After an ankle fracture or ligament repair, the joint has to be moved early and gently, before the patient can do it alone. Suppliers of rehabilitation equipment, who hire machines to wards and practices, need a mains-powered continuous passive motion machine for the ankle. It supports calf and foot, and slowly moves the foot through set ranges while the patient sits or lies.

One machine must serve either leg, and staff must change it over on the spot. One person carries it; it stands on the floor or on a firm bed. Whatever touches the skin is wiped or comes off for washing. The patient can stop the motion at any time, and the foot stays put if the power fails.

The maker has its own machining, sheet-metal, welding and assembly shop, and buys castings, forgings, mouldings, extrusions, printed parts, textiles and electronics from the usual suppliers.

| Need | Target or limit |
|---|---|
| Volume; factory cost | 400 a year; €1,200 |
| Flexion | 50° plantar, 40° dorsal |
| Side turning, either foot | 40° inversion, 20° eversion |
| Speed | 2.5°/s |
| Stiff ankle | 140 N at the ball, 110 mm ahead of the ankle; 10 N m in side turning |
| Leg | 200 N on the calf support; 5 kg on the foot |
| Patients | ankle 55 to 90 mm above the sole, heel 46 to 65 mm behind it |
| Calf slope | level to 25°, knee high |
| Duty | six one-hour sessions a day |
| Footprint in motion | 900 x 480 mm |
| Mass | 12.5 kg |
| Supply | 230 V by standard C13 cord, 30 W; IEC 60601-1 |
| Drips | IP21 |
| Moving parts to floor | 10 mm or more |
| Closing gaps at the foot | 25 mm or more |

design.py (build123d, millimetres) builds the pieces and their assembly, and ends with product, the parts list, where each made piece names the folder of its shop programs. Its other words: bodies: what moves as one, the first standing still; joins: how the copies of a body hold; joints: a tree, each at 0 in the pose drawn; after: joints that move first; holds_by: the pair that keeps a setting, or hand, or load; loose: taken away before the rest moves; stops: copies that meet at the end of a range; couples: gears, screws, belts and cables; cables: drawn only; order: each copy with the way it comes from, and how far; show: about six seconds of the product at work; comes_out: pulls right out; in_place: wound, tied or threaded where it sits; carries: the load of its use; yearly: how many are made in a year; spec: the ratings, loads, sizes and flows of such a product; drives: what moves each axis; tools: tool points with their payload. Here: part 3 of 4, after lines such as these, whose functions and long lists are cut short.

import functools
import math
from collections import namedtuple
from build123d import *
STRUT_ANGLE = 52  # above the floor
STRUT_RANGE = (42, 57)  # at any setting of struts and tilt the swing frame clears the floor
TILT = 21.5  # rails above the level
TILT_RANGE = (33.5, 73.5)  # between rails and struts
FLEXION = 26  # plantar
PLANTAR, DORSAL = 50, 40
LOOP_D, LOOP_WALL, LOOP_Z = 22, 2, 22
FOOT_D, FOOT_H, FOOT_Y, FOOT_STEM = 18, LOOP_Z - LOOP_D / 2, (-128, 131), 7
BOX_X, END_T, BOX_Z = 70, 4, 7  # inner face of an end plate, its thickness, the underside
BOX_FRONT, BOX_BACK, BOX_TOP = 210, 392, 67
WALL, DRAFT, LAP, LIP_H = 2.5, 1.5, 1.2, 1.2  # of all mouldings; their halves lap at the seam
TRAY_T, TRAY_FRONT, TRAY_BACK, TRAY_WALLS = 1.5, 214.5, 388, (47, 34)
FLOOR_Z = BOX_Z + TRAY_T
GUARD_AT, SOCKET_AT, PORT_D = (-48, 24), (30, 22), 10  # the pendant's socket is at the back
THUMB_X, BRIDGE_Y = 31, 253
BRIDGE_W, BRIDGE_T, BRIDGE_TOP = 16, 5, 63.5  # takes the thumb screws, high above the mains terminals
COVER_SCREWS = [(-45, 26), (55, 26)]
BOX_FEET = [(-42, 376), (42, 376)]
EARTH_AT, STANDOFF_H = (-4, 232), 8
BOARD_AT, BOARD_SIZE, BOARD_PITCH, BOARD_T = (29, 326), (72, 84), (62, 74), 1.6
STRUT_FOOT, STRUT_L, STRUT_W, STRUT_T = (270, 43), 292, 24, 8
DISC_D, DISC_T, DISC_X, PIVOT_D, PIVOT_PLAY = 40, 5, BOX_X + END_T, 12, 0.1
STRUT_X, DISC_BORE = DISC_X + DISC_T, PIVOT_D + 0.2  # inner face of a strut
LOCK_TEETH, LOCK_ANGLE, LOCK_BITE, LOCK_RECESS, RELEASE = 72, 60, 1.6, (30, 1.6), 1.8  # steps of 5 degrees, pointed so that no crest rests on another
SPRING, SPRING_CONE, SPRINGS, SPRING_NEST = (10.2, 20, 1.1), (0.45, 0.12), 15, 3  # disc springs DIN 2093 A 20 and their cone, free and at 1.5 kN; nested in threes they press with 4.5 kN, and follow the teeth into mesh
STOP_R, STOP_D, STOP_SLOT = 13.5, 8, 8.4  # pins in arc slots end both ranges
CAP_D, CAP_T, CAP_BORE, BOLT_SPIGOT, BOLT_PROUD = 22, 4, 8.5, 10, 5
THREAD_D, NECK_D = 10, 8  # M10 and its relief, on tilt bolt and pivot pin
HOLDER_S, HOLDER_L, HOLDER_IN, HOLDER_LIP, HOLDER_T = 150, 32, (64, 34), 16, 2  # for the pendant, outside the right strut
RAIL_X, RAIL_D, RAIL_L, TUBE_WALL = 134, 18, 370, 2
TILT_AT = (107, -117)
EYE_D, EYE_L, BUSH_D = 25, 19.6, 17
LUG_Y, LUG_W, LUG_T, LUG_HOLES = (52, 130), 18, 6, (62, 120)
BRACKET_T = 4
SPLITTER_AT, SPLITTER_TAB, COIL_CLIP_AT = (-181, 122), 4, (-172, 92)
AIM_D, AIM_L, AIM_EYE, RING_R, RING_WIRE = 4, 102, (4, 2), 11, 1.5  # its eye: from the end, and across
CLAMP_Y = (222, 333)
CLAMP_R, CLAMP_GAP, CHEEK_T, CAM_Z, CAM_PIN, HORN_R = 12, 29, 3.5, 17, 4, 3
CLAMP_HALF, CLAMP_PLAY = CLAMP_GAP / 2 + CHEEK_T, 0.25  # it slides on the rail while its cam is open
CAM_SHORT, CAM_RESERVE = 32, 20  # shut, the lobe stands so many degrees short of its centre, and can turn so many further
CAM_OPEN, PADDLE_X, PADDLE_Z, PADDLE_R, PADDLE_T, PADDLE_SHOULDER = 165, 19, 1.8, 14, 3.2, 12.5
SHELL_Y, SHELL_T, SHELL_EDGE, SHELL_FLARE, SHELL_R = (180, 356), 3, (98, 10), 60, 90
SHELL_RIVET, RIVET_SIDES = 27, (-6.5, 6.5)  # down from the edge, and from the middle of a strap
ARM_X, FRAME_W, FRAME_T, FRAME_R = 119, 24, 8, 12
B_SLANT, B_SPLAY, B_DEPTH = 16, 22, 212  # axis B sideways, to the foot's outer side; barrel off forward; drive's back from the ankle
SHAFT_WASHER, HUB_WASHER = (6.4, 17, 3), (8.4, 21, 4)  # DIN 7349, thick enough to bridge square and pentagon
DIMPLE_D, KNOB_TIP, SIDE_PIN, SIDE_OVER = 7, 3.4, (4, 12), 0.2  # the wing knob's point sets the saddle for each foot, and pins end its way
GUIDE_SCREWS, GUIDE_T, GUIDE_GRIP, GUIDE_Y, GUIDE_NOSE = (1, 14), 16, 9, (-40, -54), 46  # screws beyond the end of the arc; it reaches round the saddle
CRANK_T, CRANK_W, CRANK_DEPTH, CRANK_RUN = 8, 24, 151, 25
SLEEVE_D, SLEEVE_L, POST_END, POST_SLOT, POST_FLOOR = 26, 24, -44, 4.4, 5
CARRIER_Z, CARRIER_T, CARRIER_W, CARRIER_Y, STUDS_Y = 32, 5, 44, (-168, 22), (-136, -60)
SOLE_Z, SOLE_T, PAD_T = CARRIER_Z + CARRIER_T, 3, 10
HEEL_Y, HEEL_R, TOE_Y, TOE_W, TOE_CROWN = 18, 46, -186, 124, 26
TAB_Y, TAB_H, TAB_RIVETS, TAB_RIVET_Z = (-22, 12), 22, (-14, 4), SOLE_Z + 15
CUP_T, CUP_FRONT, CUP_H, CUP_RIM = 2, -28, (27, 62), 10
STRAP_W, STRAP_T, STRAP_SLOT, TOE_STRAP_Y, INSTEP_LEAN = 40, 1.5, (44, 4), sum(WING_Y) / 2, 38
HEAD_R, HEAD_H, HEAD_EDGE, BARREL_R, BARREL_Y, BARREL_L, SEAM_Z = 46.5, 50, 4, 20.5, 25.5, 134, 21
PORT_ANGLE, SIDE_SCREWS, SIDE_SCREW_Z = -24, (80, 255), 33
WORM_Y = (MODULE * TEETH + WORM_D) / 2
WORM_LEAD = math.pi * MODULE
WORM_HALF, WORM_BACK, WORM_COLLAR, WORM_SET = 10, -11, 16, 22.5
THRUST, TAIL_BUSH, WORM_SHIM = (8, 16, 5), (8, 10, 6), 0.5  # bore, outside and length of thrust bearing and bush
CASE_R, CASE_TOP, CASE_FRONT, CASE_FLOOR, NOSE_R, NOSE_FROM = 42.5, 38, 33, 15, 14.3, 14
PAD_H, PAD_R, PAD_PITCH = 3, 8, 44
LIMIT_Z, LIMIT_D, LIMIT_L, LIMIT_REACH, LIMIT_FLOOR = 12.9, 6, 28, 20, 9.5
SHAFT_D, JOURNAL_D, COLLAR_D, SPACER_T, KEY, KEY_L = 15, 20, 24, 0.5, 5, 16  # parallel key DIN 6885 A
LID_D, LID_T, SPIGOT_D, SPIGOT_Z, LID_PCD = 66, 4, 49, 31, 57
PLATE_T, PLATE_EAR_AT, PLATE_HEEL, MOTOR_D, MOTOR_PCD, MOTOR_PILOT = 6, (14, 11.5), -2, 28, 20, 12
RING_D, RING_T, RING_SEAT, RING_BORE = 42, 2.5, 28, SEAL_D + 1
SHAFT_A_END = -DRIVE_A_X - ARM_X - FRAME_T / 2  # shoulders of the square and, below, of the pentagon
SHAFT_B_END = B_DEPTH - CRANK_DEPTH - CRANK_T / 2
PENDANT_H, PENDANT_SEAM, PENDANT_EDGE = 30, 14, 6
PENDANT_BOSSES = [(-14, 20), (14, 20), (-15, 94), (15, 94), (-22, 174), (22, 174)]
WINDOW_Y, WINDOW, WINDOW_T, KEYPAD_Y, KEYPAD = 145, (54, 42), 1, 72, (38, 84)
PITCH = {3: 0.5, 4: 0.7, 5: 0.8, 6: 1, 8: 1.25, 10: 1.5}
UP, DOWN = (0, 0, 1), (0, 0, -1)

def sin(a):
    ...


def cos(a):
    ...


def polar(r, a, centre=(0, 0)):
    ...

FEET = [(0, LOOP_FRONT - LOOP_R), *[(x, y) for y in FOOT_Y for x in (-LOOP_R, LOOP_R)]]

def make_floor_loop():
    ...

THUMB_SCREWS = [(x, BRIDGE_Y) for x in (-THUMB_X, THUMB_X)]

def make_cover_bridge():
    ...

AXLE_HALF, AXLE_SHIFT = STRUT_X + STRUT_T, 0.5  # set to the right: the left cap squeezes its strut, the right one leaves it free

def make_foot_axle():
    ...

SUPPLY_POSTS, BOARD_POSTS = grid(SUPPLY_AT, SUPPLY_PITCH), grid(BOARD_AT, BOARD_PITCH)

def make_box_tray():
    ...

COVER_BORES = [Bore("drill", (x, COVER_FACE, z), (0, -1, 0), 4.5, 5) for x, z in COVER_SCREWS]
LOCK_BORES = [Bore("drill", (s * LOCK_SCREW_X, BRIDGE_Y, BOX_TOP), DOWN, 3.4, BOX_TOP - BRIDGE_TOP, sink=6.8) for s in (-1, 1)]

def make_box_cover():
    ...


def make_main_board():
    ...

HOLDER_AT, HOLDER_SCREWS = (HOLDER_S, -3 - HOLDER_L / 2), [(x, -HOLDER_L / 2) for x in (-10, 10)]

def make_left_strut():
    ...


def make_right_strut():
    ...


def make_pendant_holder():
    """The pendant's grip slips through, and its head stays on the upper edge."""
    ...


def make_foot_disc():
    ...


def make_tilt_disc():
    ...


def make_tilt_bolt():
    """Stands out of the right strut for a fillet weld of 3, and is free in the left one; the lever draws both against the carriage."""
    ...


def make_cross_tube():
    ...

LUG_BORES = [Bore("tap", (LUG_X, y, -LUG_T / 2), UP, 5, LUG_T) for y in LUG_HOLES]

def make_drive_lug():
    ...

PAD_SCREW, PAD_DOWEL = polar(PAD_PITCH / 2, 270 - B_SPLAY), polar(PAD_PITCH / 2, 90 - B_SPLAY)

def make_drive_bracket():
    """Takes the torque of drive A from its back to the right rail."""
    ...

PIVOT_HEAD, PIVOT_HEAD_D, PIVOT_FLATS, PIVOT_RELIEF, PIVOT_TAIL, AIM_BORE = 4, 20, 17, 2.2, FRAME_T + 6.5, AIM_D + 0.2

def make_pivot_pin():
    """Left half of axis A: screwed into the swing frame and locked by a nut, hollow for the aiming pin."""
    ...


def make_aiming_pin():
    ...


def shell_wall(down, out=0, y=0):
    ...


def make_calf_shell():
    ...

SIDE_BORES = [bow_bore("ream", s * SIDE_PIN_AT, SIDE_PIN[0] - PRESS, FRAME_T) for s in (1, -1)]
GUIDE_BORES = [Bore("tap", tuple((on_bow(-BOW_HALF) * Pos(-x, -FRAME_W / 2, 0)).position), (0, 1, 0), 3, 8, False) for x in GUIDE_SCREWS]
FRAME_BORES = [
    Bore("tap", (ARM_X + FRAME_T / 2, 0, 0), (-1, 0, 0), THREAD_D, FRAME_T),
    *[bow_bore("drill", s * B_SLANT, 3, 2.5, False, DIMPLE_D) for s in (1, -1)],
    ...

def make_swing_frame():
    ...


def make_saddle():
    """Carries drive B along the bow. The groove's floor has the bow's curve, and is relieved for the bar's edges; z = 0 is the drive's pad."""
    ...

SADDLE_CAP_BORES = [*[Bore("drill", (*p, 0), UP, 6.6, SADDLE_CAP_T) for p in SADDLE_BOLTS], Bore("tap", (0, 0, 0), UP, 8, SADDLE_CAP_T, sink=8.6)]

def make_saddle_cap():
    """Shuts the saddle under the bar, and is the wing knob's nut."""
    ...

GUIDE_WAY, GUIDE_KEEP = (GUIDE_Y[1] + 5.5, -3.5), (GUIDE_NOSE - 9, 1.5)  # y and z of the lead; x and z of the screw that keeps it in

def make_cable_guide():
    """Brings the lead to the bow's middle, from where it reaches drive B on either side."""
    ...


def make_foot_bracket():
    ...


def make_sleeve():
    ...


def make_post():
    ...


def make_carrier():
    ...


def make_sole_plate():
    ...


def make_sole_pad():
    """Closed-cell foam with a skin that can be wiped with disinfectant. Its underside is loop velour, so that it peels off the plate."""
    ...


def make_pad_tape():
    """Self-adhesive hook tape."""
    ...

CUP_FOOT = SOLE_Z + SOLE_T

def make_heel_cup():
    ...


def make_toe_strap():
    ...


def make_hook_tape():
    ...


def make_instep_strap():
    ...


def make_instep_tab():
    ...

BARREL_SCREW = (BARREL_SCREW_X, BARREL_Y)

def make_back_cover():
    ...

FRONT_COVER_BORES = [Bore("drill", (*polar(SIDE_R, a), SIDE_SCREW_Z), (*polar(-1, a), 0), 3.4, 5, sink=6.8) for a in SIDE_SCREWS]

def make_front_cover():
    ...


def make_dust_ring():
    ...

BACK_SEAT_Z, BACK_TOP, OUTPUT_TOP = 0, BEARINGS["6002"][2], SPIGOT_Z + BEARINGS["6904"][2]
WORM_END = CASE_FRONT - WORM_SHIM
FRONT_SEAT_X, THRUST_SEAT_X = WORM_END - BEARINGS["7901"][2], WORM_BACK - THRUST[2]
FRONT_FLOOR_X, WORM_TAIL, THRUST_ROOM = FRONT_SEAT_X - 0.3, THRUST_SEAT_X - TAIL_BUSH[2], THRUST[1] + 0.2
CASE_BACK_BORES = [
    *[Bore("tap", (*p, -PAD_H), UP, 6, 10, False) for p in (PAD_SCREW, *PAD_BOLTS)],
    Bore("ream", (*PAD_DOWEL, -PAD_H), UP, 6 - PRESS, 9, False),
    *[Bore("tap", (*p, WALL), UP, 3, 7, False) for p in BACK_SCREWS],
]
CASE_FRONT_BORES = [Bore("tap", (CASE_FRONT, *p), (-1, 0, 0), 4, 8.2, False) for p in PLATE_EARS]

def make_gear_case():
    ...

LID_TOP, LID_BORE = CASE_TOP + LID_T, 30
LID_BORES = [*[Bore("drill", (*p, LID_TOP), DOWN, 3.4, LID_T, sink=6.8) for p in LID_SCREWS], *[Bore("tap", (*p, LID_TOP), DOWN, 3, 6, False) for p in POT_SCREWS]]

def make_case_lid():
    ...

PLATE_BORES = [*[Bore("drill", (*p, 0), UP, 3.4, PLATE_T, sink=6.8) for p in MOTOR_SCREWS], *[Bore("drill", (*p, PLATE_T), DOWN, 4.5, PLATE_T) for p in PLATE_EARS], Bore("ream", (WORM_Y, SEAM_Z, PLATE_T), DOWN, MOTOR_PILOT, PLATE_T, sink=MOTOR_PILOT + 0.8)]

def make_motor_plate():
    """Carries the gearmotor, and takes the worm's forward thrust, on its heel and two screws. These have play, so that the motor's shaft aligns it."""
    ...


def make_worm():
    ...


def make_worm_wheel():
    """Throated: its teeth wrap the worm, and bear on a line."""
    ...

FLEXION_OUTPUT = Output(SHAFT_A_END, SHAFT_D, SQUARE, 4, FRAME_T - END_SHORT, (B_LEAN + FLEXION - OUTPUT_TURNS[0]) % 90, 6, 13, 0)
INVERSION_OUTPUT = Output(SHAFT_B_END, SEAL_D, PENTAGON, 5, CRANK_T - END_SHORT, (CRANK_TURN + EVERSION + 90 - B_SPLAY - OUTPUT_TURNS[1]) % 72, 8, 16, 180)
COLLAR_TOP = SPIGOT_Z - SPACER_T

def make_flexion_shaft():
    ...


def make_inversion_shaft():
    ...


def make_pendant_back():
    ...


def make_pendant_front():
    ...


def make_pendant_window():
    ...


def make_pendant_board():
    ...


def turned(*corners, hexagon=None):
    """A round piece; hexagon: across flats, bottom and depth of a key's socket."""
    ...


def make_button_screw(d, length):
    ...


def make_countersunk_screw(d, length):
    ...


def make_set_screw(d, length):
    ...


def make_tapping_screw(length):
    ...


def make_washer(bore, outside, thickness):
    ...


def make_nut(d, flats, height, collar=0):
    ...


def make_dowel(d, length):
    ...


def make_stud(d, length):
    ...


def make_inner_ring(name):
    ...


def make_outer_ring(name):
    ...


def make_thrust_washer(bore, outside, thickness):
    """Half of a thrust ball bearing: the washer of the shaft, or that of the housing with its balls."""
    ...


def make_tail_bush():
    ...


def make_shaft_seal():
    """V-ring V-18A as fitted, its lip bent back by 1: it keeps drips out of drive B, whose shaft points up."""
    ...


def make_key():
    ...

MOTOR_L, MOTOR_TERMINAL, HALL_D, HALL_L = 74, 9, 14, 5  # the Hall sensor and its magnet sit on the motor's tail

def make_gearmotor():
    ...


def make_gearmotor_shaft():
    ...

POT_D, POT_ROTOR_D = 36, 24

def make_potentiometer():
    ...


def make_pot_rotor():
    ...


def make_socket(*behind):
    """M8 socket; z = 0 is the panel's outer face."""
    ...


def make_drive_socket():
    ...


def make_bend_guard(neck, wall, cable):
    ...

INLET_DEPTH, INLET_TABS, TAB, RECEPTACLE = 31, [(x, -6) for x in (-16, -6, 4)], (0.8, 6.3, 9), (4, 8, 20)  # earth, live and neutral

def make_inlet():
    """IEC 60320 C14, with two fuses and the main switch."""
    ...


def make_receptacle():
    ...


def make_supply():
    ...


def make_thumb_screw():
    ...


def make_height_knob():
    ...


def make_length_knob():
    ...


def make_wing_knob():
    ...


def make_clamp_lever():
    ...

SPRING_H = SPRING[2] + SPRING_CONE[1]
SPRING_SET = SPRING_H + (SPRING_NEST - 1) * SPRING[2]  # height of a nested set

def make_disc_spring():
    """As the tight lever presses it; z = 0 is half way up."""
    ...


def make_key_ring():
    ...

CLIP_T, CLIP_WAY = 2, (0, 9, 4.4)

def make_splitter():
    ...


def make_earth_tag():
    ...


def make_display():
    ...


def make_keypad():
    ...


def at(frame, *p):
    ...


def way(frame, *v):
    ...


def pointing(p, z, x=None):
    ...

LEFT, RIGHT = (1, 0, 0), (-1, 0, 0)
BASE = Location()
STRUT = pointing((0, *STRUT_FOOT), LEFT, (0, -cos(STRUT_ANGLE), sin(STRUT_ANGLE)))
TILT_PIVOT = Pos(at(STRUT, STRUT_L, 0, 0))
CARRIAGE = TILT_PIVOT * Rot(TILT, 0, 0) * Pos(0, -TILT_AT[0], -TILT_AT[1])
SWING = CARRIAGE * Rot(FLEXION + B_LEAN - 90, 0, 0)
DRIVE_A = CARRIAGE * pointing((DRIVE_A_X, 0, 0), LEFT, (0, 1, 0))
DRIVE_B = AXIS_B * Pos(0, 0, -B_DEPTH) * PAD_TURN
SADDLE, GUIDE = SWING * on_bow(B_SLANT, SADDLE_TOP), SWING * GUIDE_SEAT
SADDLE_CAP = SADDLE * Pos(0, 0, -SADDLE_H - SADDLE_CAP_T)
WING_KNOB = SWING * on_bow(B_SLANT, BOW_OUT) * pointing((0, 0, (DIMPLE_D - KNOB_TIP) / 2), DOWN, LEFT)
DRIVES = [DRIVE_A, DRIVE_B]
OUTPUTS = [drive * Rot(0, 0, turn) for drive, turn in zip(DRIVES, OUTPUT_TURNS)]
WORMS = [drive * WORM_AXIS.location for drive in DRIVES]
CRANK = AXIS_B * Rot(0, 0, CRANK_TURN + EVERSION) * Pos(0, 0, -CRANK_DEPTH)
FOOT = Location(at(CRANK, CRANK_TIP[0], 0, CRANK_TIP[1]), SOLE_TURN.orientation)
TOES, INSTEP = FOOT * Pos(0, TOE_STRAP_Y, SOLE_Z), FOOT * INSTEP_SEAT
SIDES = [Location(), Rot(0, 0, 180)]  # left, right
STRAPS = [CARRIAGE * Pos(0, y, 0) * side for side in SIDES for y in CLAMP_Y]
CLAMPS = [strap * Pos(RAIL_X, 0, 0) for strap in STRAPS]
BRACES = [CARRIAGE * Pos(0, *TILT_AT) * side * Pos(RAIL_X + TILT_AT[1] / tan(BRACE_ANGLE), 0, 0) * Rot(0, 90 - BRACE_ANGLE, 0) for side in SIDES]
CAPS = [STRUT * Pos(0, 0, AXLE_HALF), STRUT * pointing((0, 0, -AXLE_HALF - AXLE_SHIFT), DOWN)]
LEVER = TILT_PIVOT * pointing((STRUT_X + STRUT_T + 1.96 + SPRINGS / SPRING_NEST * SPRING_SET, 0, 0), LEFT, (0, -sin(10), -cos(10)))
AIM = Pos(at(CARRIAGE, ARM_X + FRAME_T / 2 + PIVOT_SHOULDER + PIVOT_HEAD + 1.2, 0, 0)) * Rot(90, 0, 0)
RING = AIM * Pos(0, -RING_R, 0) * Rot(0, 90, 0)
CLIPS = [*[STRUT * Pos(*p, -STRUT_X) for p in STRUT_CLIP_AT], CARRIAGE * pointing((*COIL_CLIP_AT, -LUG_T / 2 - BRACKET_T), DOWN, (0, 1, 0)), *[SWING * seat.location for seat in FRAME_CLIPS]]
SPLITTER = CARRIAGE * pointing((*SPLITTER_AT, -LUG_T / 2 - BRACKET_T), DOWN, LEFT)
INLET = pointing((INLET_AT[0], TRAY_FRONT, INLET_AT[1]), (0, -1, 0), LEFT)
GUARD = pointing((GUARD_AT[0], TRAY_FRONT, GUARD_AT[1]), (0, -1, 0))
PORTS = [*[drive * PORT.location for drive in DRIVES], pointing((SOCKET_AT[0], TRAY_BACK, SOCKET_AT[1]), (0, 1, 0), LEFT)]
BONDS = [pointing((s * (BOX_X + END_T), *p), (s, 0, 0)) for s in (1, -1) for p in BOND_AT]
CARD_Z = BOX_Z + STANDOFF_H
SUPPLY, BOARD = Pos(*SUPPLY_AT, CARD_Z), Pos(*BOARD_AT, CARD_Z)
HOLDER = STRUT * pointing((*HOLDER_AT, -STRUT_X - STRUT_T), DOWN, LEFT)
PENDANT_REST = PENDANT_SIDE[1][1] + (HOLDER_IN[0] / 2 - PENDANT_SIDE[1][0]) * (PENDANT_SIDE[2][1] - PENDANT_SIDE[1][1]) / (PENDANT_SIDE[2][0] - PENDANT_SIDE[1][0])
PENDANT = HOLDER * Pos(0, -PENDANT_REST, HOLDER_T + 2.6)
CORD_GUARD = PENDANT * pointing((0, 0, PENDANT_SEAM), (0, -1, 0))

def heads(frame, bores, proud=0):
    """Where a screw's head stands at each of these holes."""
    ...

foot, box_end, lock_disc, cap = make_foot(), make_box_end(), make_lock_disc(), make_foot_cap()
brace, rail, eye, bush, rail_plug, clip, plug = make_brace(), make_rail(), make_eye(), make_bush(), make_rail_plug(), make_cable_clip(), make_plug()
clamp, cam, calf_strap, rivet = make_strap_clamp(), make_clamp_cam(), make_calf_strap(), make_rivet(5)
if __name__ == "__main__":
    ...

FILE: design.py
    case, lid, worm, wheel, key, motor_plate = make_gear_case(), make_case_lid(), make_worm(), make_worm_wheel(), make_key(), make_motor_plate()
    back_cover, front_cover, dust_ring, drive_socket = make_back_cover(), make_front_cover(), make_dust_ring(), make_drive_socket()
    motor, motor_shaft, pot, pot_rotor = make_gearmotor(), make_gearmotor_shaft(), make_potentiometer(), make_pot_rotor()
    housing_washer, shaft_washer, tail_bush = make_thrust_washer(THRUST[0] + 0.2, THRUST[1], 3.2), make_thrust_washer(THRUST[0], THRUST[1] - 0.2, 1.75), make_tail_bush()
    disc_spring, receptacle, hook_tape, instep_tab = make_disc_spring(), make_receptacle(), make_hook_tape(), make_instep_tab()
    button, sunk, dowel, stud, tapping, set_screw = map(functools.cache, (make_button_screw, make_countersunk_screw, make_dowel, make_stud, make_tapping_screw, make_set_screw))
    inner, outer, washer = map(functools.cache, (make_inner_ring, make_outer_ring, make_washer))
    thumb_screw, box_foot = make_thumb_screw(), turned((0, -BOX_Z), (6.7, -BOX_Z), (8, 0), (0, 0))
    clinch_nut = turned((2, -0.9), (2.7, -0.9), (2.7, 0), (3.95, 0), (3.95, 2), (2, 2))
    outer_face, eye_face, motor_face = STRUT_X + STRUT_T, RAIL_X - EYE_L / 2, CASE_FRONT + PLATE_T
    assembly = Compound(children=[
        Pos(0, 0, LOOP_Z) * make_floor_loop(),  # Floor loop-1
        *[Pos(x, y, FOOT_H) * foot for x, y in FEET],  # Foot
        *[Plane.YZ.offset(x).location * box_end for x in (BOX_X, -BOX_X - END_T)],  # Box end
        STRUT * Pos(0, 0, -AXLE_SHIFT) * make_foot_axle(),  # Foot axle-1
        *[STRUT * Pos(x, 0, DISC_X) * Rot(0, 0, 180 / LOCK_TEETH) * lock_disc for x in (0, STRUT_L)],  # Lock disc
        pointing((-STRUT_X, *STRUT_FOOT), LEFT, (0, 1, 0)) * make_foot_disc(),  # Foot disc-1
        BASE * make_box_tray(),  # Box tray-1
        Pos(0, BRIDGE_Y, BRIDGE_TOP - BRIDGE_T / 2) * make_cover_bridge(),  # Cover bridge-1
        *[Pos(*p, BOX_Z) * box_foot for p in BOX_FEET],  # Box foot
        *[Pos(*p, BOX_Z) * washer(3, 4.2, STANDOFF_H) for p in SUPPLY_POSTS + BOARD_POSTS],  # Standoff
        *[pointing((x, TRAY_BACK - TRAY_T, z), (0, -1, 0)) * clinch_nut for x, z in COVER_SCREWS],  # Clinch nut
        Pos(*EARTH_AT, BOX_Z) * stud(4, 12),  # Earth stud-1
        Pos(*EARTH_AT, FLOOR_Z) * Rot(0, 0, 90) * make_earth_tag(),  # Earth tag-1
        Pos(*EARTH_AT, FLOOR_Z + 0.8) * make_nut(4, 7, 3.2, 1.8),  # Earth nut-1
        SUPPLY * make_supply(),  # Power supply-1
        BOARD * make_main_board(),  # Main board-1
        *[Pos(*p, CARD_Z + BOARD_T) * button(3, 6) for p in SUPPLY_POSTS + BOARD_POSTS],  # Board screw
        INLET * make_inlet(),  # Mains inlet-1
        *[INLET * Pos(*p, -INLET_DEPTH) * receptacle for p in INLET_TABS],  # Receptacle
        GUARD * make_bend_guard(PORT_D, TRAY_T, 6),  # Bend guard-1
        PORTS[2] * make_socket((0, -7.5), (PORT_D / 2, -7.5), (PORT_D / 2, 0), (4, 0)),  # Pendant socket-1
        PORTS[2] * Pos(0, 0, -TRAY_T - 2.5) * make_nut(PORT_D, 13, 2.5),  # Socket nut-1
        *[place * washer(5.3, 10, 1) for place in BONDS],  # Bond washer
        *[place * Pos(0, 0, 1) * button(5, 8) for place in BONDS],  # Bond screw
        BASE * make_box_cover(),  # Box cover-1
        *[place * sunk(3, 8) for place in heads(BASE, LOCK_BORES)],  # Lock screw
        *[Pos(*p, BOX_TOP) * washer(5.3, 22, 1.5) for p in THUMB_SCREWS],  # Cover washer
        *[Pos(*p, BOX_TOP + 1.5) * thumb_screw for p in THUMB_SCREWS],  # Thumb screw
        *[place * button(4, 10) for place in heads(BASE, COVER_BORES)],  # Box screw
        STRUT * Pos(0, 0, STRUT_X) * make_left_strut(),  # Left strut-1
        STRUT * Pos(0, 0, -outer_face) * make_right_strut(),  # Right strut-1
        HOLDER * make_pendant_holder(),  # Pendant holder-1
        *[HOLDER * Pos(*p, HOLDER_T) * button(4, 8) for p in HOLDER_SCREWS],  # Holder screw
        *[STRUT * Pos(x - STOP_R, 0, -outer_face) * dowel(STOP_D, 12) for x in (0, STRUT_L)],  # Stop pin
        *[place * cap for place in CAPS],  # Foot cap
        *[place * Pos(0, 0, CAP_T) * button(8, 20) for place in CAPS],  # Foot screw
        STRUT * Pos(STRUT_L, 0, -outer_face) * make_tilt_bolt(),  # Tilt bolt-1
        STRUT * Pos(STRUT_L, 0, outer_face) * washer(10.5, 20, 2),  # Lever washer-1
        *[STRUT * Pos(STRUT_L, 0, outer_face + 2 + k * SPRING_SET + SPRING_H / 2 + n * SPRING[2]) * Rot(180 * k, 0, 0) * disc_spring for k in range(SPRINGS // SPRING_NEST) for n in range(SPRING_NEST)],  # Lever spring
        LEVER * make_clamp_lever(),  # Clamp lever-1
        CARRIAGE * pointing((0, *TILT_AT), LEFT) * make_cross_tube(),  # Cross tube-1
        CARRIAGE * pointing((-STRUT_X, *TILT_AT), LEFT, (0, 1, 0)) * make_tilt_disc(),  # Tilt disc-1
        *[place * brace for place in BRACES],  # Brace
        *[CARRIAGE * pointing((x, 0, 0), LEFT, (0, 1, 0)) * rail for x in (RAIL_X, -RAIL_X)],  # Rail
        *[CARRIAGE * pointing((x, 0, 0), LEFT) * eye for x in (RAIL_X, -RAIL_X)],  # Eye
        CARRIAGE * make_drive_lug(),  # Drive lug-1
        *[CARRIAGE * side * pointing((eye_face, 0, 0), LEFT) * bush for side in SIDES],  # Bush
        *[CARRIAGE * pointing((x, RAIL_L, 0), (0, 1, 0)) * rail_plug for x in (RAIL_X, -RAIL_X)],  # Rail plug
        CARRIAGE * make_drive_bracket(),  # Drive bracket-1
        *[place * button(5, 10) for place in heads(CARRIAGE, LUG_BORES, BRACKET_T)],  # Lug screw
        *[place * button(6, 12) for place in heads(DRIVE_A, CASE_BACK_BORES[:2], BRACKET_T)],  # Bracket screw
        SPLITTER * make_splitter(),  # Cable splitter-1
        SPLITTER * Pos(0, 0, SPLITTER_TAB) * button(4, 8),  # Splitter screw-1
        *[place * clip for place in CLIPS],  # Cable clip
        *[place * Pos(0, 0, CLIP_T) * button(4, 6) for place in CLIPS],  # Clip screw
        *[place * clamp for place in CLAMPS],  # Strap clamp
        *[place * Pos(0, 0, CAM_Z) * Rot(0, -CAM_RESERVE, 0) * cam for place in CLAMPS],  # Clamp cam
        *[place * pointing((0, -CLAMP_HALF, CAM_Z), (0, 1, 0)) * dowel(CAM_PIN, 2 * CLAMP_HALF) for place in CLAMPS],  # Cam pin
        CARRIAGE * make_calf_shell(),  # Calf shell-1
        *[place * calf_strap for place in STRAPS],  # Calf strap
        *[place * shell_wall(SHELL_RIVET, SHELL_T / 2, y).location * rivet for place in STRAPS for y in RIVET_SIDES],  # Shell rivet
        SWING * make_swing_frame(),  # Swing frame-1
        SWING * pointing((ARM_X + FRAME_T / 2, 0, 0), LEFT) * make_pivot_pin(),  # Pivot pin-1
        SWING * pointing((ARM_X - FRAME_T / 2, 0, 0), RIGHT) * make_nut(THREAD_D, 16, 5),  # Pivot nut-1
        AIM * make_aiming_pin(),  # Aiming pin-1
        RING * make_key_ring(),  # Key ring-1
        *[place * dowel(*SIDE_PIN) for place in heads(SWING, SIDE_BORES, -FRAME_T)],  # Side pin
        GUIDE * make_cable_guide(),  # Cable guide-1
        *[place * button(3, 16) for place in heads(SWING, GUIDE_BORES, GUIDE_GRIP)],  # Guide screw
        GUIDE * pointing((GUIDE_KEEP[0], GUIDE_Y[1], GUIDE_KEEP[1]), (0, -1, 0)) * tapping(13),  # Keeper screw-1
        SADDLE * make_saddle(),  # Saddle-1
        SADDLE_CAP * make_saddle_cap(),  # Saddle cap-1

        DRIVE_B * pointing((*PAD_DOWEL, 8 - PAD_H), DOWN) * dowel(6, 14),  # Drive dowel-1
        *[place * button(6, 40) for place in heads(SADDLE_CAP, SADDLE_CAP_BORES[:2])],  # Seat screw
        WING_KNOB * make_wing_knob(),  # Wing knob-1
        *[drive * case for drive in DRIVES],  # Gear case
        *[drive * Pos(0, 0, BACK_SEAT_Z) * outer("6002") for drive in DRIVES],  # Back bearing outer
        *[drive * Pos(0, 0, BACK_SEAT_Z) * inner("6002") for drive in DRIVES],  # Back bearing inner
        *[drive * Pos(0, 0, SPIGOT_Z) * outer("6904") for drive in DRIVES],  # Output bearing outer
        *[drive * Pos(0, 0, SPIGOT_Z) * inner("6904") for drive in DRIVES],  # Output bearing inner
        *[axis * Pos(0, 0, WORM_TAIL) * tail_bush for axis in WORMS],  # Tail bush
        *[axis * Pos(0, 0, THRUST_SEAT_X) * housing_washer for axis in WORMS],  # Tail bearing outer
        *[axis * pointing((0, 0, WORM_BACK), DOWN) * shaft_washer for axis in WORMS],  # Tail bearing inner
        *[axis * Pos(0, 0, FRONT_SEAT_X) * outer("7901") for axis in WORMS],  # Worm bearing outer
        *[axis * Pos(0, 0, FRONT_SEAT_X) * inner("7901") for axis in WORMS],  # Worm bearing inner
        *[axis * Pos(0, 0, WORM_END) * washer(18, 23.9, WORM_SHIM) for axis in WORMS],  # Worm shim
        *[axis * worm for axis in WORMS],  # Worm
        *[axis * pointing((0, 6.5, WORM_SET), (0, 1, 0)) * set_screw(4, 4) for axis in WORMS],  # Worm set screw
        *[drive * Pos(WORM_SET, WORM_Y, CASE_TOP - 2) * set_screw(5, 5) for drive in DRIVES],  # Grease plug
        *[drive * Pos(0, 0, COLLAR_TOP) * washer(JOURNAL_D + 0.1, 25, SPACER_T) for drive in DRIVES],  # Spacer ring
        *[output * wheel for output in OUTPUTS],  # Worm wheel
        *[output * key for output in OUTPUTS],  # Key
        *[output * pointing((-LIMIT_REACH, 0, LIMIT_Z), LEFT) * dowel(LIMIT_D, LIMIT_L) for output in OUTPUTS],  # Limit pin
        OUTPUTS[0] * make_flexion_shaft(),  # Flexion shaft-1
        OUTPUTS[1] * make_inversion_shaft(),  # Inversion shaft-1
        *[drive * lid for drive in DRIVES],  # Case lid
        *[place * sunk(3, 10) for drive in DRIVES for place in heads(drive, LID_BORES[:4])],  # Lid screw
        *[drive * Pos(0, 0, LID_TOP) * pot for drive in DRIVES],  # Potentiometer
        *[frame * Pos(0, 0, LID_TOP + 0.2) * Rot(0, 0, output.clock) * pot_rotor for frame, output in zip(OUTPUTS, (FLEXION_OUTPUT, INVERSION_OUTPUT))],  # Potentiometer rotor
        *[place * button(3, 6) for drive in DRIVES for place in heads(drive, LID_BORES[4:], 1.5)],  # Potentiometer screw
        *[drive * Plane.YZ.offset(CASE_FRONT).location * motor_plate for drive in DRIVES],  # Motor plate
        *[axis * Pos(0, 0, motor_face) * motor for axis in WORMS],  # Gearmotor
        *[axis * Pos(0, 0, motor_face) * motor_shaft for axis in WORMS],  # Gearmotor shaft
        *[place * sunk(3, 12) for drive in DRIVES for place in heads(drive * Plane.YZ.offset(CASE_FRONT).location, PLATE_BORES[:4])],  # Motor screw
        *[place * button(4, 12) for drive in DRIVES for place in heads(drive, CASE_FRONT_BORES, PLATE_T)],  # Plate screw
        *[drive * back_cover for drive in DRIVES],  # Back cover
        *[place * button(3, 8) for drive in DRIVES for place in heads(drive, CASE_BACK_BORES[4:], WALL)],  # Back screw
        *[place * drive_socket for place in PORTS[:2]],  # Drive socket
        *[drive * front_cover for drive in DRIVES],  # Front cover
        *[drive * Pos(0, 0, HEAD_H) * dust_ring for drive in DRIVES],  # Dust ring
        *[place * sunk(3, 8) for drive in DRIVES for place in heads(drive, FRONT_COVER_BORES)],  # Side screw
        *[drive * pointing((*BARREL_SCREW, SEAM_Z - WALL), DOWN) * tapping(9.5) for drive in DRIVES],  # Barrel screw
        *[place * plug for place in PORTS],  # Plug
        DRIVE_A * Pos(0, 0, SHAFT_A_END + FRAME_T) * washer(*SHAFT_WASHER),  # Shaft washer-1
        DRIVE_A * Pos(0, 0, SHAFT_A_END + FRAME_T + SHAFT_WASHER[2]) * button(6, 12),  # Shaft screw-1
        DRIVE_B * Pos(0, 0, SHAFT_B_END + CRANK_T) * washer(*HUB_WASHER),  # Hub washer-1
        DRIVE_B * Pos(0, 0, SHAFT_B_END + CRANK_T + HUB_WASHER[2]) * button(8, 16),  # Hub screw-1
        DRIVE_B * Pos(0, 0, HEAD_H + RING_T) * make_shaft_seal(),  # Shaft seal-1
        CRANK * make_foot_bracket(),  # Foot bracket-1
        FOOT * make_sleeve(),  # Sleeve-1
        FOOT * pointing((0, -POST_FLOOR, 0), (0, -1, 0)) * make_height_knob(),  # Height knob-1
        FOOT * make_post(),  # Post-1
        FOOT * Pos(0, 0, CARRIER_Z) * make_carrier(),  # Carrier-1
        FOOT * make_sole_plate(),  # Sole plate-1
        *[FOOT * pointing((0, y, SOLE_Z + SOLE_T), DOWN) * stud(6, 18) for y in STUDS_Y],  # Sole stud
        FOOT * pointing((0, STUDS_Y[0], CARRIER_Z), DOWN) * make_length_knob(),  # Length knob-1
        FOOT * pointing((0, STUDS_Y[1], CARRIER_Z), DOWN) * washer(6.4, 12, 1.6),  # Slide washer-1
        FOOT * pointing((0, STUDS_Y[1], CARRIER_Z - 1.6), DOWN) * make_nut(6, 10, 5.2, 1.8),  # Slide nut-1
        FOOT * Pos(0, 0, CUP_FOOT) * make_pad_tape(),  # Pad tape-1
        FOOT * Pos(0, 0, CUP_FOOT + STRAP_T) * make_sole_pad(),  # Sole pad-1
        FOOT * make_heel_cup(),  # Heel cup-1
        *[FOOT * Pos(0, y, TAB_RIVET_Z) * side * pointing((HEEL_R + CUP_T, 0, 0), LEFT) * rivet for side in SIDES for y in TAB_RIVETS],  # Cup rivet
        INSTEP * make_instep_strap(),  # Instep strap-1
        *[INSTEP * side * instep_tab for side in SIDES],  # Instep tab
        TOES * make_toe_strap(),  # Toe strap-1
        *[TOES * side * hook_tape for side in SIDES],  # Hook tape
        PENDANT * make_pendant_back(),  # Pendant back-1
        PENDANT * Pos(0, 0, PENDANT_SEAM) * make_pendant_board(),  # Pendant board-1
        PENDANT * Pos(0, WINDOW_Y, PENDANT_SEAM + BOARD_T) * make_display(),  # Display-1
        CORD_GUARD * make_bend_guard(PORT_D - 2, WALL, 4),  # Cord guard-1
        PENDANT * make_pendant_front(),  # Pendant front-1
        PENDANT * Pos(0, WINDOW_Y, PENDANT_H - 1) * make_pendant_window(),  # Pendant window-1
        PENDANT * Pos(0, KEYPAD_Y, PENDANT_H - 1) * make_keypad(),  # Keypad-1
        *[PENDANT * pointing((*p, PENDANT_SEAM - WALL), DOWN) * tapping(13) for p in PENDANT_BOSSES],  # Pendant screw
    ])


# ================================================================ the product
def copies(name, first, last=None):
    return [f"{name}-{k}" for k in range(first, (last or first) + 1)]


def one_each(*names, k=1):
    return [f"{name}-{k}" for name in names]


def made(name, material, finish, **more):
    return {name: {"folder": name.lower().replace(" ", "_"), "material": material, "finish": finish, **more}}


def bought(what, *names, **more):
    return {name: {"bought": what, **more} for name in names}


def thread(male, d, start, end, pitch=None):
    return {"male": male, "d": d, "pitch": pitch or PITCH[d], "from": start, "to": end}


def tapped(bores):
    return [thread(False, b.d, b.at, tuple(Vector(b.at) + Vector(b.along) * b.depth)) for b in bores if b.kind == "tap"]


def put(names, frame=BASE, towards=UP, travel=40):
    return {"put": [names] if isinstance(names, str) else names, "from": way(frame, *towards), "travel": travel}


def first(name):
    return {"put": [name]}


def group(name, *steps):
    return {"group": name, "steps": list(steps)}


def drive_bodies(k):
    """Copies of drive k that stand, that turn with its output, and that turn with its worm."""
    still = one_each("Gear case", "Back bearing outer", "Output bearing outer", "Tail bush", "Tail bearing outer", "Worm bearing outer", "Worm shim", "Grease plug", "Case lid", "Potentiometer", "Motor plate", "Gearmotor",
                     "Back cover", "Drive socket", "Front cover", "Dust ring", "Barrel screw", "Plug", k=k)
    still += [c for name, n in (("Lid screw", 4), ("Motor screw", 4), ("Potentiometer screw", 2), ("Plate screw", 2), ("Back screw", 2), ("Side screw", 2)) for c in share(name, n, k)]
    output = [SHAFTS[k - 1], *one_each("Back bearing inner", "Output bearing inner", "Spacer ring", "Worm wheel", "Key", "Limit pin", "Potentiometer rotor", k=k)]
    return still, output, one_each("Worm", "Worm set screw", "Tail bearing inner", "Worm bearing inner", "Gearmotor shaft", k=k)


def share(name, count, k):
    return copies(name, count * (k - 1) + 1, count * k)


def drive_joins(k):
    pairs = [("Back bearing outer", "Gear case"), ("Tail bush", "Gear case"), ("Output bearing outer", "Case lid"), ("Worm bearing inner", "Worm")]
    return [[*one_each(*pair, k=k), "press"] for pair in pairs] + [[f"{name}-{k}", SHAFTS[k - 1], "press"] for name in ("Output bearing inner", "Limit pin", "Potentiometer rotor")]


def drive_steps(k):
    """Shaft, wheel and lid are pressed together on the bench and drop in as one; the worm gets its bearing on the bench too, and is then screwed into mesh."""
    frame, output, own = DRIVES[k - 1], OUTPUTS[k - 1], lambda *names: one_each(*names, k=k)
    rings = lambda name: own(f"{name} bearing outer", f"{name} bearing inner")
    return [
        group(f"lid {k}", first(f"Case lid-{k}"), put(rings("Output"), frame, DOWN, 15)),
        group(f"shaft {k}", first(SHAFTS[k - 1]), put(own("Key"), output, (0, 1, 0), 10), put(own("Worm wheel"), frame, DOWN, 32), put(own("Limit pin"), output, RIGHT, 30),
              put(own("Spacer ring"), frame, UP, 60), put(f"@lid {k}", frame, UP, 60)),
        group(f"worm {k}", first(f"Worm-{k}"), put(rings("Worm"), frame, LEFT, 15)),
        group(f"motor {k}", {"put": own("Gearmotor", "Gearmotor shaft")}, put(own("Motor plate"), frame, RIGHT, 25), put(share("Motor screw", 4, k), frame, RIGHT, 25)),
        group(f"front {k}", first(f"Front cover-{k}"), put(own("Dust ring"), frame, UP, 10)),
        group(f"drive {k}", first(f"Gear case-{k}"), put(rings("Back"), frame), put(own("Tail bush"), frame, LEFT, 60), put(rings("Tail"), frame, LEFT, 55),
              put(f"@shaft {k}", frame), put(share("Lid screw", 4, k), frame),
              put(f"@worm {k}", frame, LEFT, 60) | {"lead": WORM_LEAD, "at": at(WORMS[k - 1], 0, 0, 0)}, put(own("Worm shim"), frame, LEFT, 10),
              put(f"@motor {k}", frame, LEFT, 25), put(share("Plate screw", 2, k), frame, LEFT, 90), put(own("Worm set screw"), frame), put(own("Grease plug"), frame),
              put(own("Potentiometer", "Potentiometer rotor"), frame, UP, 45), put(share("Potentiometer screw", 2, k), frame),
              put(own("Back cover"), frame, DOWN), put(share("Back screw", 2, k), frame, DOWN), put(own("Drive socket"), frame), put(f"@front {k}", frame, UP, 65),
              *[put(name, frame, (*polar(1, a), 0), 15) for name, a in zip(share("Side screw", 2, k), SIDE_SCREWS)], put(own("Barrel screw"), frame, DOWN)),
    ]


def run(d, finish, *stretches):
    """A cable through points, given link by link as (body, frame, points)."""
    spots = [(body, Vector(at(frame, *p))) for body, frame, *points in stretches for p in points]
    ways = [((b - p).normalized() if k + 1 < len(spots) else Vector()) + ((p - a).normalized() if k else Vector())
            for k, (_, p) in enumerate(spots) for a, b in [(spots[k - 1][1], spots[(k + 1) % len(spots)][1])]]
    return {"d": d, "finish": finish, "through": [[body, tuple(p), tuple(w.normalized())] for (body, p), w in zip(spots, ways)]}


def through_clip(body, k, sense=1):
    return (body, CLIPS[k - 1], *[(sense * x, *CLIP_WAY[1:]) for x in (-6, 6)])


def drive_wires(body, k):
    frame, tail = DRIVES[k - 1], CASE_FRONT + PLATE_T + MOTOR_L
    pin = lambda side, up: (body, PORTS[k - 1], (up, side, -9.2), (up, side, -11))
    lane = lambda up: [(x, y, SEAM_Z + up) for x, y in ((36, -9), (41, -3.5), (41, 5), (43, 10.8), (48, 11.5), (tail - 8, 11.5), (tail - 2, 11.5))]
    return [
        *[run(1.2, colour, pin(-2, s * 1.7), (body, frame, *lane(s * 1.7), (tail + 4, 17, SEAM_Z + s * 6), (tail + 4, WORM_Y, SEAM_Z + s * MOTOR_TERMINAL))) for s, colour in ((1, "red plastic"), (-1, "black plastic"))],
        run(2, "grey plastic", pin(-1, 0), (body, frame, *lane(0), (tail + 3, 16, SEAM_Z), (tail + 3, WORM_Y - HALL_D / 2, SEAM_Z))),
        *[run(1, colour, pin(2, 1.5 * s), (body, frame, *[(x + 1.1 * s, y + 1.1 * s, z) for x, y, z in ((30, -18.5, 30), (33, -19, 38), (30.5, -14.5, 43.5))], (27, -6 + 2 * s, 43.5), (POT_D / 2 + 4, -3 + 2 * s, 43.5)))
          for s, colour in ((-1, "brown plastic"), (0, "white plastic"), (1, "blue plastic"))],
    ]


def mains_wire(k, colour, *onward):
    return run(1.8, colour, ("base", INLET, *[(*INLET_TABS[k], -INLET_DEPTH - z) for z in (TAB[2], RECEPTACLE[2], RECEPTACLE[2] + 4)]), *onward)


SHAFTS = ["Flexion shaft-1", "Inversion shaft-1"]
STEEL, SATIN, WHITE, BLUE, BLACK, IVORY = "stainless steel 304", "stainless steel", "#ececec paint", "#5a82c3 plastic", "black plastic", "#f1f1f3 plastic"
GREY_CABLE, HARNESS_END = "#dcdcdc rubber", (4, 274, 32)
GEARMOTOR = "geared DC motor 28 mm, 24 V 10 W, 369:1, 14.2 rpm, 2.2 Nm, with Hall pulse output"
UNSCREWED = {"foot screw": 360 * RELEASE / PITCH[8], "lever": 360 * (RELEASE + SPRINGS / SPRING_NEST * (SPRING_CONE[0] - SPRING_CONE[1])) / PITCH[THREAD_D]}
UNLOCKED = {**UNSCREWED, "release": RELEASE}
COIL = [(1 - RAIL_X + 12 * cos(60 * k), 84 - 7 * k / 6, -34 + 12 * sin(60 * k)) for k in range(3, 52)]
HANK = [(*polar(54 - 4.2 * k / 8, 90 + 45 * k, (-150, 345)), 2) for k in range(43)]  # the slack of the pendant's 2 m of cord
STILL_A, OUTPUT_A, WORM_A = drive_bodies(1)
STILL_B, OUTPUT_B, WORM_B = drive_bodies(2)
STRUT_TRAVEL = [STRUT_ANGLE - STRUT_RANGE[1], STRUT_ANGLE - STRUT_RANGE[0]]
TILT_TRAVEL = [a - STRUT_ANGLE - TILT for a in TILT_RANGE]
CALF_TRAVEL = [LUG_Y[1] + CLAMP_HALF - CLAMP_Y[0], RAIL_L - CLAMP_HALF - CLAMP_Y[1]]
SIDE_TRAVEL = [-SIDE_OVER, 2 * B_SLANT + SIDE_OVER]
M8_MALE = [thread(True, 8, (0, 0, 3), (0, 0, 10), 1)]

product = {
    "name": "Ankle continuous passive motion machine",
    "yearly": 400,
    "pieces": {
        **made("Floor loop", "mild steel S235", WHITE), **made("Box end", "mild steel S235", WHITE), **made("Box tray", "steel DC01", WHITE),
        **made("Foot axle", "mild steel S235", WHITE), **made("Cover bridge", "mild steel S235", WHITE), **made("Box cover", "ABS V0", "#3d5896 plastic"), **made("Main board", "FR4", "green"),
        **made("Left strut", STEEL, SATIN), **made("Right strut", STEEL, SATIN), **made("Pendant holder", STEEL, SATIN),
        **made("Lock disc", STEEL, SATIN), **made("Foot disc", STEEL, SATIN), **made("Foot cap", "stainless steel 303", SATIN), **made("Tilt bolt", STEEL, SATIN),
        **made("Cross tube", STEEL, SATIN), **made("Tilt disc", STEEL, SATIN), **made("Brace", STEEL, SATIN), **made("Rail", STEEL, SATIN), **made("Eye", STEEL, SATIN),
        **made("Drive lug", STEEL, SATIN), **made("Drive bracket", STEEL, SATIN),
        **made("Strap clamp", "PA6", BLACK), **made("Clamp cam", "acetal (POM)", BLACK), **made("Calf shell", "PP", IVORY), **made("Calf strap", "TPU", IVORY),
        **made("Swing frame", STEEL, SATIN, threads=tapped(FRAME_BORES)), **made("Pivot pin", "stainless steel 303", SATIN, threads=[thread(True, THREAD_D, (0, 0, -PIVOT_RELIEF), (0, 0, -PIVOT_TAIL))]),
        **made("Aiming pin", STEEL, SATIN), **made("Cable guide", "PA12", IVORY),
        **made("Saddle", "aluminium 6061-T6", "black anodised aluminium"), **made("Saddle cap", STEEL, SATIN, threads=tapped(SADDLE_CAP_BORES)),
        **made("Gear case", "aluminium 6061-T6", "aluminium"), **made("Case lid", "aluminium 6061-T6", "aluminium"), **made("Motor plate", STEEL, SATIN),
        **made("Worm", "case-hardening steel 16MnCr5", "steel"),
        **made("Flexion shaft", "stainless steel 303", SATIN), **made("Inversion shaft", "stainless steel 303", SATIN),
        **made("Back cover", "ABS", BLUE), **made("Front cover", "ABS", BLUE), **made("Dust ring", "ABS", IVORY),
        **made("Foot bracket", STEEL, SATIN), **made("Sleeve", STEEL, SATIN), **made("Post", STEEL, SATIN), **made("Carrier", STEEL, SATIN),
        **made("Sole plate", "aluminium 5052-H32", "black anodised aluminium"), **made("Sole pad", "foam", "#e6e6e6 rubber"), **made("Heel cup", "PP", "#e2e2e2 plastic"),
        **made("Toe strap", "fabric", IVORY), **made("Hook tape", "fabric", IVORY), **made("Instep strap", "fabric", IVORY), **made("Instep tab", "fabric", IVORY), **made("Pad tape", "fabric", IVORY),
        **made("Pendant back", "ABS", IVORY), **made("Pendant front", "ABS", IVORY), **made("Pendant window", "acrylic", "clear"), **made("Pendant board", "FR4", "green"),
        **bought("ISO7380 M3x6", "Board screw", "Potentiometer screw"), **bought("ISO7380 M3x8", "Back screw"), **bought("ISO7380 M3x16", "Guide screw"),
        **bought("ISO7380 M4x6", "Clip screw"), **bought("ISO7380 M4x8", "Splitter screw", "Holder screw"), **bought("ISO7380 M4x10", "Box screw"), **bought("ISO7380 M5x10", "Lug screw"),
        **bought("ISO7380 M6x12", "Bracket screw", "Shaft screw", finish=SATIN), **bought("ISO7380 M6x40", "Seat screw", finish=SATIN),
        **bought("ISO7380 M8x16", "Hub screw", finish=SATIN), **bought("ISO7380 M8x20", "Foot screw", finish=SATIN),
        **bought("ISO10642 M3x8", "Side screw", finish="blackened steel"), **bought("ISO10642 M3x8", "Lock screw"), **bought("ISO10642 M3x10", "Lid screw"), **bought("ISO10642 M3x12", "Motor screw"), **bought("ISO7380 M4x12", "Plate screw"),
        **bought("ISO4026 M4x4", "Worm set screw"), **bought("ISO4026 M5x5", "Grease plug"), **bought("TAPPING 2.9x9.5", "Barrel screw"), **bought("TAPPING 2.9x13", "Pendant screw", "Keeper screw"),
        **bought("ISO2338 8x12", "Stop pin"), **bought("ISO2338 6x14", "Drive dowel"), **bought("ISO2338 4x12", "Side pin"), **bought("ISO4035 M10", "Pivot nut", finish=SATIN),
        **bought("grooved pin ISO 8745, 4 x 36", "Cam pin", material=STEEL, finish=SATIN),
        **bought("hardened dowel pin ISO 8734, 6 x 28", "Limit pin", material="bearing steel 100Cr6", finish="steel"),
        **bought("ISO7380 M5x8", "Bond screw", finish=SATIN), **bought("ISO7089 M5", "Bond washer", finish=SATIN),
        **bought("ISO7089 M10", "Lever washer"), **bought("NYLON M6", "Slide washer"), **bought("ISO7040 M6", "Slide nut"), **bought("ISO10511 M4", "Earth nut"),
        **bought("RIVET 4x5", "Shell rivet", "Cup rivet"), **bought("FOOT 16x7", "Box foot"),
        **bought("STANDOFF M3x8", "Standoff"), **bought("CLINCH M4", "Clinch nut"), **bought("STUD M4x12", "Earth stud"), **bought("STUD M6x18", "Sole stud"),
        **bought("BEARING 6002", "Back bearing inner", "Back bearing outer"),
        **bought("sealed ball bearing 6904, 20 x 37 x 9", "Output bearing inner", "Output bearing outer", material="bearing steel 100Cr6", finish="steel"),
        **bought("angular contact ball bearing 7901, 12 x 24 x 6", "Worm bearing inner", "Worm bearing outer", material="bearing steel 100Cr6", finish="steel"),
        **bought("thrust ball bearing F8-16M, 8 x 16 x 5", "Tail bearing inner", "Tail bearing outer", material="bearing steel 100Cr6", finish="steel"),
        **bought("sintered bronze bush 8 x 10 x 6", "Tail bush", material="sintered bronze", finish="bronze"),
        **bought("throated worm wheel CuSn12Ni, module 1.25, 34 teeth, for a right-hand single-start worm of 15; bore 17 with keyway", "Worm wheel", material="phosphor bronze", finish="bronze"),
        **bought("disc spring DIN 2093 A 20, 20 x 10.2 x 1.1, free height 1.55", "Lever spring", material="stainless spring steel 301", finish=SATIN),
        **bought("heavy washer DIN 7349, 6.4 x 17 x 3", "Shaft washer", material=STEEL, finish=SATIN), **bought("heavy washer DIN 7349, 8.4 x 21 x 4", "Hub washer", material=STEEL, finish=SATIN),
        **bought("nylon washer 5.3 x 22", "Cover washer", material="PA6", finish="#d5d7dc plastic"),
        **bought("shim ring 20 x 25 x 0.5", "Spacer ring", material="steel C45", finish="steel"),  # picked to leave the shaft 0.05 of end play
        **bought("shim ring 18 x 24 x 0.5", "Worm shim", material="steel C45", finish="steel"),  # picked to take the worm's end play away
        **bought("V-ring seal V-18A", "Shaft seal", material="rubber NBR", finish="black rubber"),
        **bought("parallel key DIN 6885 A 5 x 5 x 16", "Key", material="steel C45", finish="steel"),
        **bought("flanged plastic plain bearing 15 x 17 x 17", "Bush", material="acetal (POM)", finish=IVORY),
        **bought("push-in rubber foot 18 x 11, for a hole of 7", "Foot", material="rubber", finish="black rubber"),
        **bought("thumb screw M5 x 14 with plastic head", "Thumb screw", finish=BLACK, grams=5, threads=[thread(True, 5, (0, 0, 0), (0, 0, -14))]),
        **bought("adjustable clamp lever M10, 65 long", "Clamp lever", material="zinc", finish="black paint", grams=85, threads=[thread(False, 10, (0, 0, 0), (0, 0, 19))]),
        **bought("knob 30 with M6 steel stud and dog point", "Height knob", finish=BLACK, grams=16, threads=[thread(True, 6, (0, 0, 2.2), (0, 0, 14))]),
        **bought("knob 30 with M6 brass bush", "Length knob", finish=BLACK, grams=15, threads=[thread(False, 6, (0, 0, 0), (0, 0, 15))]),
        **bought("wing knob 40 with M8 x 16 steel stud and cone point", "Wing knob", finish=BLACK, grams=20, threads=[thread(True, 8, (0, 0, 4 - KNOB_TIP / 2), (0, 0, 16))]),
        **bought("ribbed plug for tube 18 x 2", "Rail plug", material="LDPE", finish=BLACK),
        **bought("split key ring 22", "Key ring", material="spring steel", finish="nickel"),
        **bought("nylon cable clip 6", "Cable clip", material="PA6", finish=BLACK),
        **bought("moulded cable splitter, 12 cores to 2 x 6", "Cable splitter", material="TPU", finish=BLACK),
        **bought("cable grommet with bend guard and strain relief, for 6 mm", "Bend guard", material="TPE", finish="black rubber"),
        **bought("cable grommet with bend guard and strain relief, for 4 mm", "Cord guard", material="TPE", finish=GREY_CABLE),
        **bought("M8 socket with hexagon neck for split housings, 6 poles, 30 V 2 A", "Drive socket", finish="nickel", grams=9, threads=M8_MALE),
        **bought("M8 panel socket, 6 poles, 30 V 2 A", "Pendant socket", finish="nickel", grams=8, threads=[*M8_MALE, thread(True, PORT_D, (0, 0, 0), (0, 0, -7.5), 0.75)]),
        **bought("thin nut M10 x 0.75", "Socket nut", material="brass C360", finish="nickel", threads=[thread(False, PORT_D, (0, 0, 0), (0, 0, 2.5), 0.75)]),
        **bought("M8 moulded plug, 6 poles, keyed, 30 V 2 A", "Plug", finish=BLACK, grams=8, threads=[thread(False, 8, (0, 0, 3), (0, 0, 10), 1)]),
        **bought("ring terminal M4 for the earth wire", "Earth tag", material="copper", finish="tin"),
        **bought("mains inlet IEC C14 with two fuses T1A and two-pole switch, 250 V", "Mains inlet", finish=BLACK, grams=35),
        **bought("fully insulated blade receptacle 6.3 x 0.8", "Receptacle", finish="#d8d8d0 plastic", grams=1),
        **bought("medical power supply 100-240 V to 24 V 45 W, 2 x 3 inch", "Power supply", finish="#2f5d3a plastic", grams=110),
        **bought(GEARMOTOR, "Gearmotor", finish="steel", grams=210, threads=[thread(False, 3, (*polar(MOTOR_PCD / 2, a), 0), (*polar(MOTOR_PCD / 2, a), 6.5)) for a in (45, 135, 225, 315)]),
        **bought(GEARMOTOR, "Gearmotor shaft", finish="steel", grams=5),
        **bought("hollow shaft potentiometer 10k, bore 20 with flat", "Potentiometer", finish=BLACK, grams=9),
        **bought("hollow shaft potentiometer 10k, bore 20 with flat", "Potentiometer rotor", finish=IVORY, grams=1),
        **bought("graphic display module 128 x 64, 5 V, SPI", "Display", finish="#39463f plastic", grams=22),
        **bought("membrane keypad, 8 keys, start key and four-wire stop key", "Keypad", material="PET", finish="#d5d9de plastic"),
    },
    "bodies": {
        "base": ["Floor loop-1"],
        "foot screw": ["Foot screw-1"],
        "struts": [*one_each("Right strut", "Tilt bolt", "Pendant holder"), *[c for name in ("Holder screw", "Stop pin", "Cable clip", "Clip screw") for c in copies(name, 1, 2)]],
        "left strut": [*one_each("Left strut", "Foot cap", "Lever washer"), *copies("Lever spring", 1, SPRINGS)],
        "lever": ["Clamp lever-1"],
        "carriage": [*one_each("Cross tube", "Tilt disc", "Drive lug", "Drive bracket", "Cable splitter", "Splitter screw"), "Lock disc-2", "Cable clip-3", "Clip screw-3", *STILL_A,
                     *[c for name in ("Brace", "Rail", "Eye", "Bush", "Rail plug", "Lug screw", "Bracket screw") for c in copies(name, 1, 2)]],
        "calf support": ["Calf shell-1", *[c for name in ("Strap clamp", "Cam pin", "Calf strap") for c in copies(name, 1, 4)], *copies("Shell rivet", 1, 8)],
        **{f"cam {k}": [f"Clamp cam-{k}"] for k in range(1, 5)},
        "aiming pin": ["Aiming pin-1", "Key ring-1"],
        "pendant": [*one_each("Pendant back", "Pendant board", "Display", "Cord guard", "Pendant front", "Pendant window", "Keypad"), *copies("Pendant screw", 1, 6)],
        "swing frame": [*one_each("Swing frame", "Pivot pin", "Pivot nut", "Cable guide", "Keeper screw", "Shaft washer", "Shaft screw"),
                        *copies("Side pin", 1, 2), *copies("Guide screw", 1, 2), *copies("Cable clip", 4, 6), *copies("Clip screw", 4, 6), *OUTPUT_A],
        "saddle": [*one_each("Saddle", "Saddle cap", "Drive dowel"), *copies("Seat screw", 1, 2), *STILL_B],
        "wing knob": ["Wing knob-1"],
        "flexion worm": WORM_A,
        "foot bracket": [*one_each("Foot bracket", "Sleeve", "Height knob", "Shaft seal", "Hub washer", "Hub screw"), *OUTPUT_B],
        "inversion worm": WORM_B,
        "carrier": ["Post-1", "Carrier-1"],
        "sole": [*one_each("Sole plate", "Length knob", "Slide washer", "Slide nut", "Pad tape", "Sole pad", "Heel cup", "Instep strap", "Toe strap"),
                 *copies("Cup rivet", 1, 4), *[c for name in ("Sole stud", "Instep tab", "Hook tape") for c in copies(name, 1, 2)]],
    },
    "joins": [
        # TIG fillet welds
        *[[f"Box end-{k}", other, "weld"] for k in (1, 2) for other in one_each("Floor loop", "Foot axle", "Box tray", "Cover bridge")],
        *[[f"{a}-{k}", b, "weld"] for k in (1, 2) for a, b in (("Brace", "Cross tube-1"), ("Brace", f"Rail-{k}"), ("Eye", f"Rail-{k}"))],
        ["Lock disc-1", "Box end-1", "weld"], ["Foot disc-1", "Box end-2", "weld"], ["Lock disc-2", "Cross tube-1", "weld"], ["Tilt disc-1", "Cross tube-1", "weld"],
        ["Tilt bolt-1", "Right strut-1", "weld"], ["Drive lug-1", "Rail-2", "weld"], ["Foot bracket-1", "Sleeve-1", "weld"], ["Post-1", "Carrier-1", "weld"],
        *[[name, "Box tray-1", "press"] for name in [*copies("Standoff", 1, 8), *copies("Clinch nut", 1, 2), "Earth stud-1"]], *[[name, "Sole plate-1", "press"] for name in copies("Sole stud", 1, 2)],
        *[[name, "Box tray-1", "glue"] for name in copies("Box foot", 1, 2)],
        *[[name, "Box tray-1", "snap"] for name in one_each("Mains inlet", "Bend guard")], *[[name, "Floor loop-1", "snap"] for name in copies("Foot", 1, 5)],
        *[[name, "Right strut-1", "press"] for name in copies("Stop pin", 1, 2)], *[[name, "Swing frame-1", "press"] for name in copies("Side pin", 1, 2)],
        *[[f"{a}-{k}", f"{b}-{k}", "press"] for k in (1, 2) for a, b in (("Bush", "Eye"), ("Rail plug", "Rail"))],
        *[[f"Cam pin-{k}", f"Strap clamp-{k}", "press"] for k in range(1, 5)],
        *[[name, "Mains inlet-1", "press"] for name in copies("Receptacle", 1, 3)],
        ["Key ring-1", "Aiming pin-1", "linked"], ["Drive dowel-1", "Gear case-2", "press"], *drive_joins(1), *drive_joins(2), *[[*one_each("Dust ring", "Front cover", k=k), "glue"] for k in (1, 2)],
        *[[f"{tape}-{k}", strap, "sew"] for k in (1, 2) for tape, strap in (("Hook tape", "Toe strap-1"), ("Instep tab", "Instep strap-1"))],
        # Pad and straps come off by hand: the straps are looped through slots, and the pad's loops hang in the hooks of its tape
        ["Sole pad-1", "Pad tape-1", "rests"], ["Pad tape-1", "Sole plate-1", "glue"],
        ["Display-1", "Pendant board-1", "solder"], ["Pendant window-1", "Pendant front-1", "glue"], ["Keypad-1", "Pendant front-1", "glue"],
    ],
    "joints": [
        {"name": "foot screw", "type": "screw", "on": "base", "moves": "foot screw", "at": at(CAPS[0], 0, 0, 0), "axis": LEFT, "pitch": PITCH[8], "range": [0, 13 * 360], "comes_out": True, "holds_by": ["Foot screw-1", "Foot cap-1"]},
        {"name": "strut", "type": "hinge", "on": "base", "moves": "struts", "at": at(STRUT, 0, 0, 0), "axis": LEFT, "range": STRUT_TRAVEL, "after": UNLOCKED, "holds_by": ["Left strut-1", "Lock disc-1"]},
        {"name": "lever", "type": "screw", "on": "struts", "moves": "lever", "at": at(LEVER, 0, 0, 0), "axis": LEFT, "pitch": PITCH[THREAD_D], "range": [0, 11 * 360], "comes_out": True, "holds_by": ["Clamp lever-1", f"Lever spring-{SPRINGS}"]},
        {"name": "release", "type": "slide", "on": "struts", "moves": "left strut", "at": at(LEVER, 0, 0, 0), "axis": LEFT, "range": [0, RELEASE], "after": UNSCREWED, "holds_by": ["Clamp lever-1", f"Lever spring-{SPRINGS}"]},
        {"name": "tilt", "type": "hinge", "on": "struts", "moves": "carriage", "at": at(TILT_PIVOT, 0, 0, 0), "axis": LEFT, "range": TILT_TRAVEL, "after": UNLOCKED, "holds_by": ["Left strut-1", "Lock disc-2"]},
        {"name": "calf", "type": "slide", "on": "carriage", "moves": "calf support", "at": at(CLAMPS[0], 0, 0, 0), "axis": way(CARRIAGE, 0, 1, 0), "range": CALF_TRAVEL,
         "after": {f"cam {k}": CAM_OPEN for k in range(1, 5)}, "holds_by": ["Calf strap-1", "Rail-1"]},
        *[{"name": f"cam {k}", "type": "hinge", "on": "calf support", "moves": f"cam {k}", "at": at(place, 0, 0, CAM_Z), "axis": way(place, 0, -1, 0), "range": [-CAM_RESERVE, CAM_OPEN], "holds_by": [f"Clamp cam-{k}", f"Calf strap-{k}"]} for k, place in enumerate(CLAMPS, 1)],
        {"name": "aiming pin", "type": "slide", "on": "carriage", "moves": "aiming pin", "at": at(AIM, 0, 0, 0), "axis": LEFT, "range": [0, AIM_L], "loose": True},  # pulled out before the motors run

        {"name": "pendant", "type": "slide", "on": "struts", "moves": "pendant", "at": at(HOLDER, 0, 0, HOLDER_IN[1] / 2), "axis": way(HOLDER, 0, 1, 0), "range": [0, PENDANT_REST + 5], "loose": True},
        {"name": "flexion", "type": "hinge", "on": "carriage", "moves": "swing frame", "at": at(CARRIAGE, 0, 0, 0), "axis": LEFT, "range": [-DORSAL - FLEXION, PLANTAR - FLEXION]},
        {"name": "flexion worm", "type": "hinge", "on": "carriage", "moves": "flexion worm", "at": at(WORMS[0], 0, 0, 0), "axis": way(WORMS[0], *UP)},
        {"name": "wing knob", "type": "screw", "on": "saddle", "moves": "wing knob", "at": at(WING_KNOB, 0, 0, 0), "axis": way(WING_KNOB, *UP), "pitch": PITCH[8], "range": [0, 9 * 360], "comes_out": True, "holds_by": ["Wing knob-1", "Swing frame-1"]},
        {"name": "side", "type": "hinge", "on": "swing frame", "moves": "saddle", "at": at(SWING, 0, 0, 0), "axis": way(SWING, 0, 1, 0), "range": SIDE_TRAVEL, "after": {"wing knob": 2 * 360}, "holds_by": ["Wing knob-1", "Swing frame-1"]},
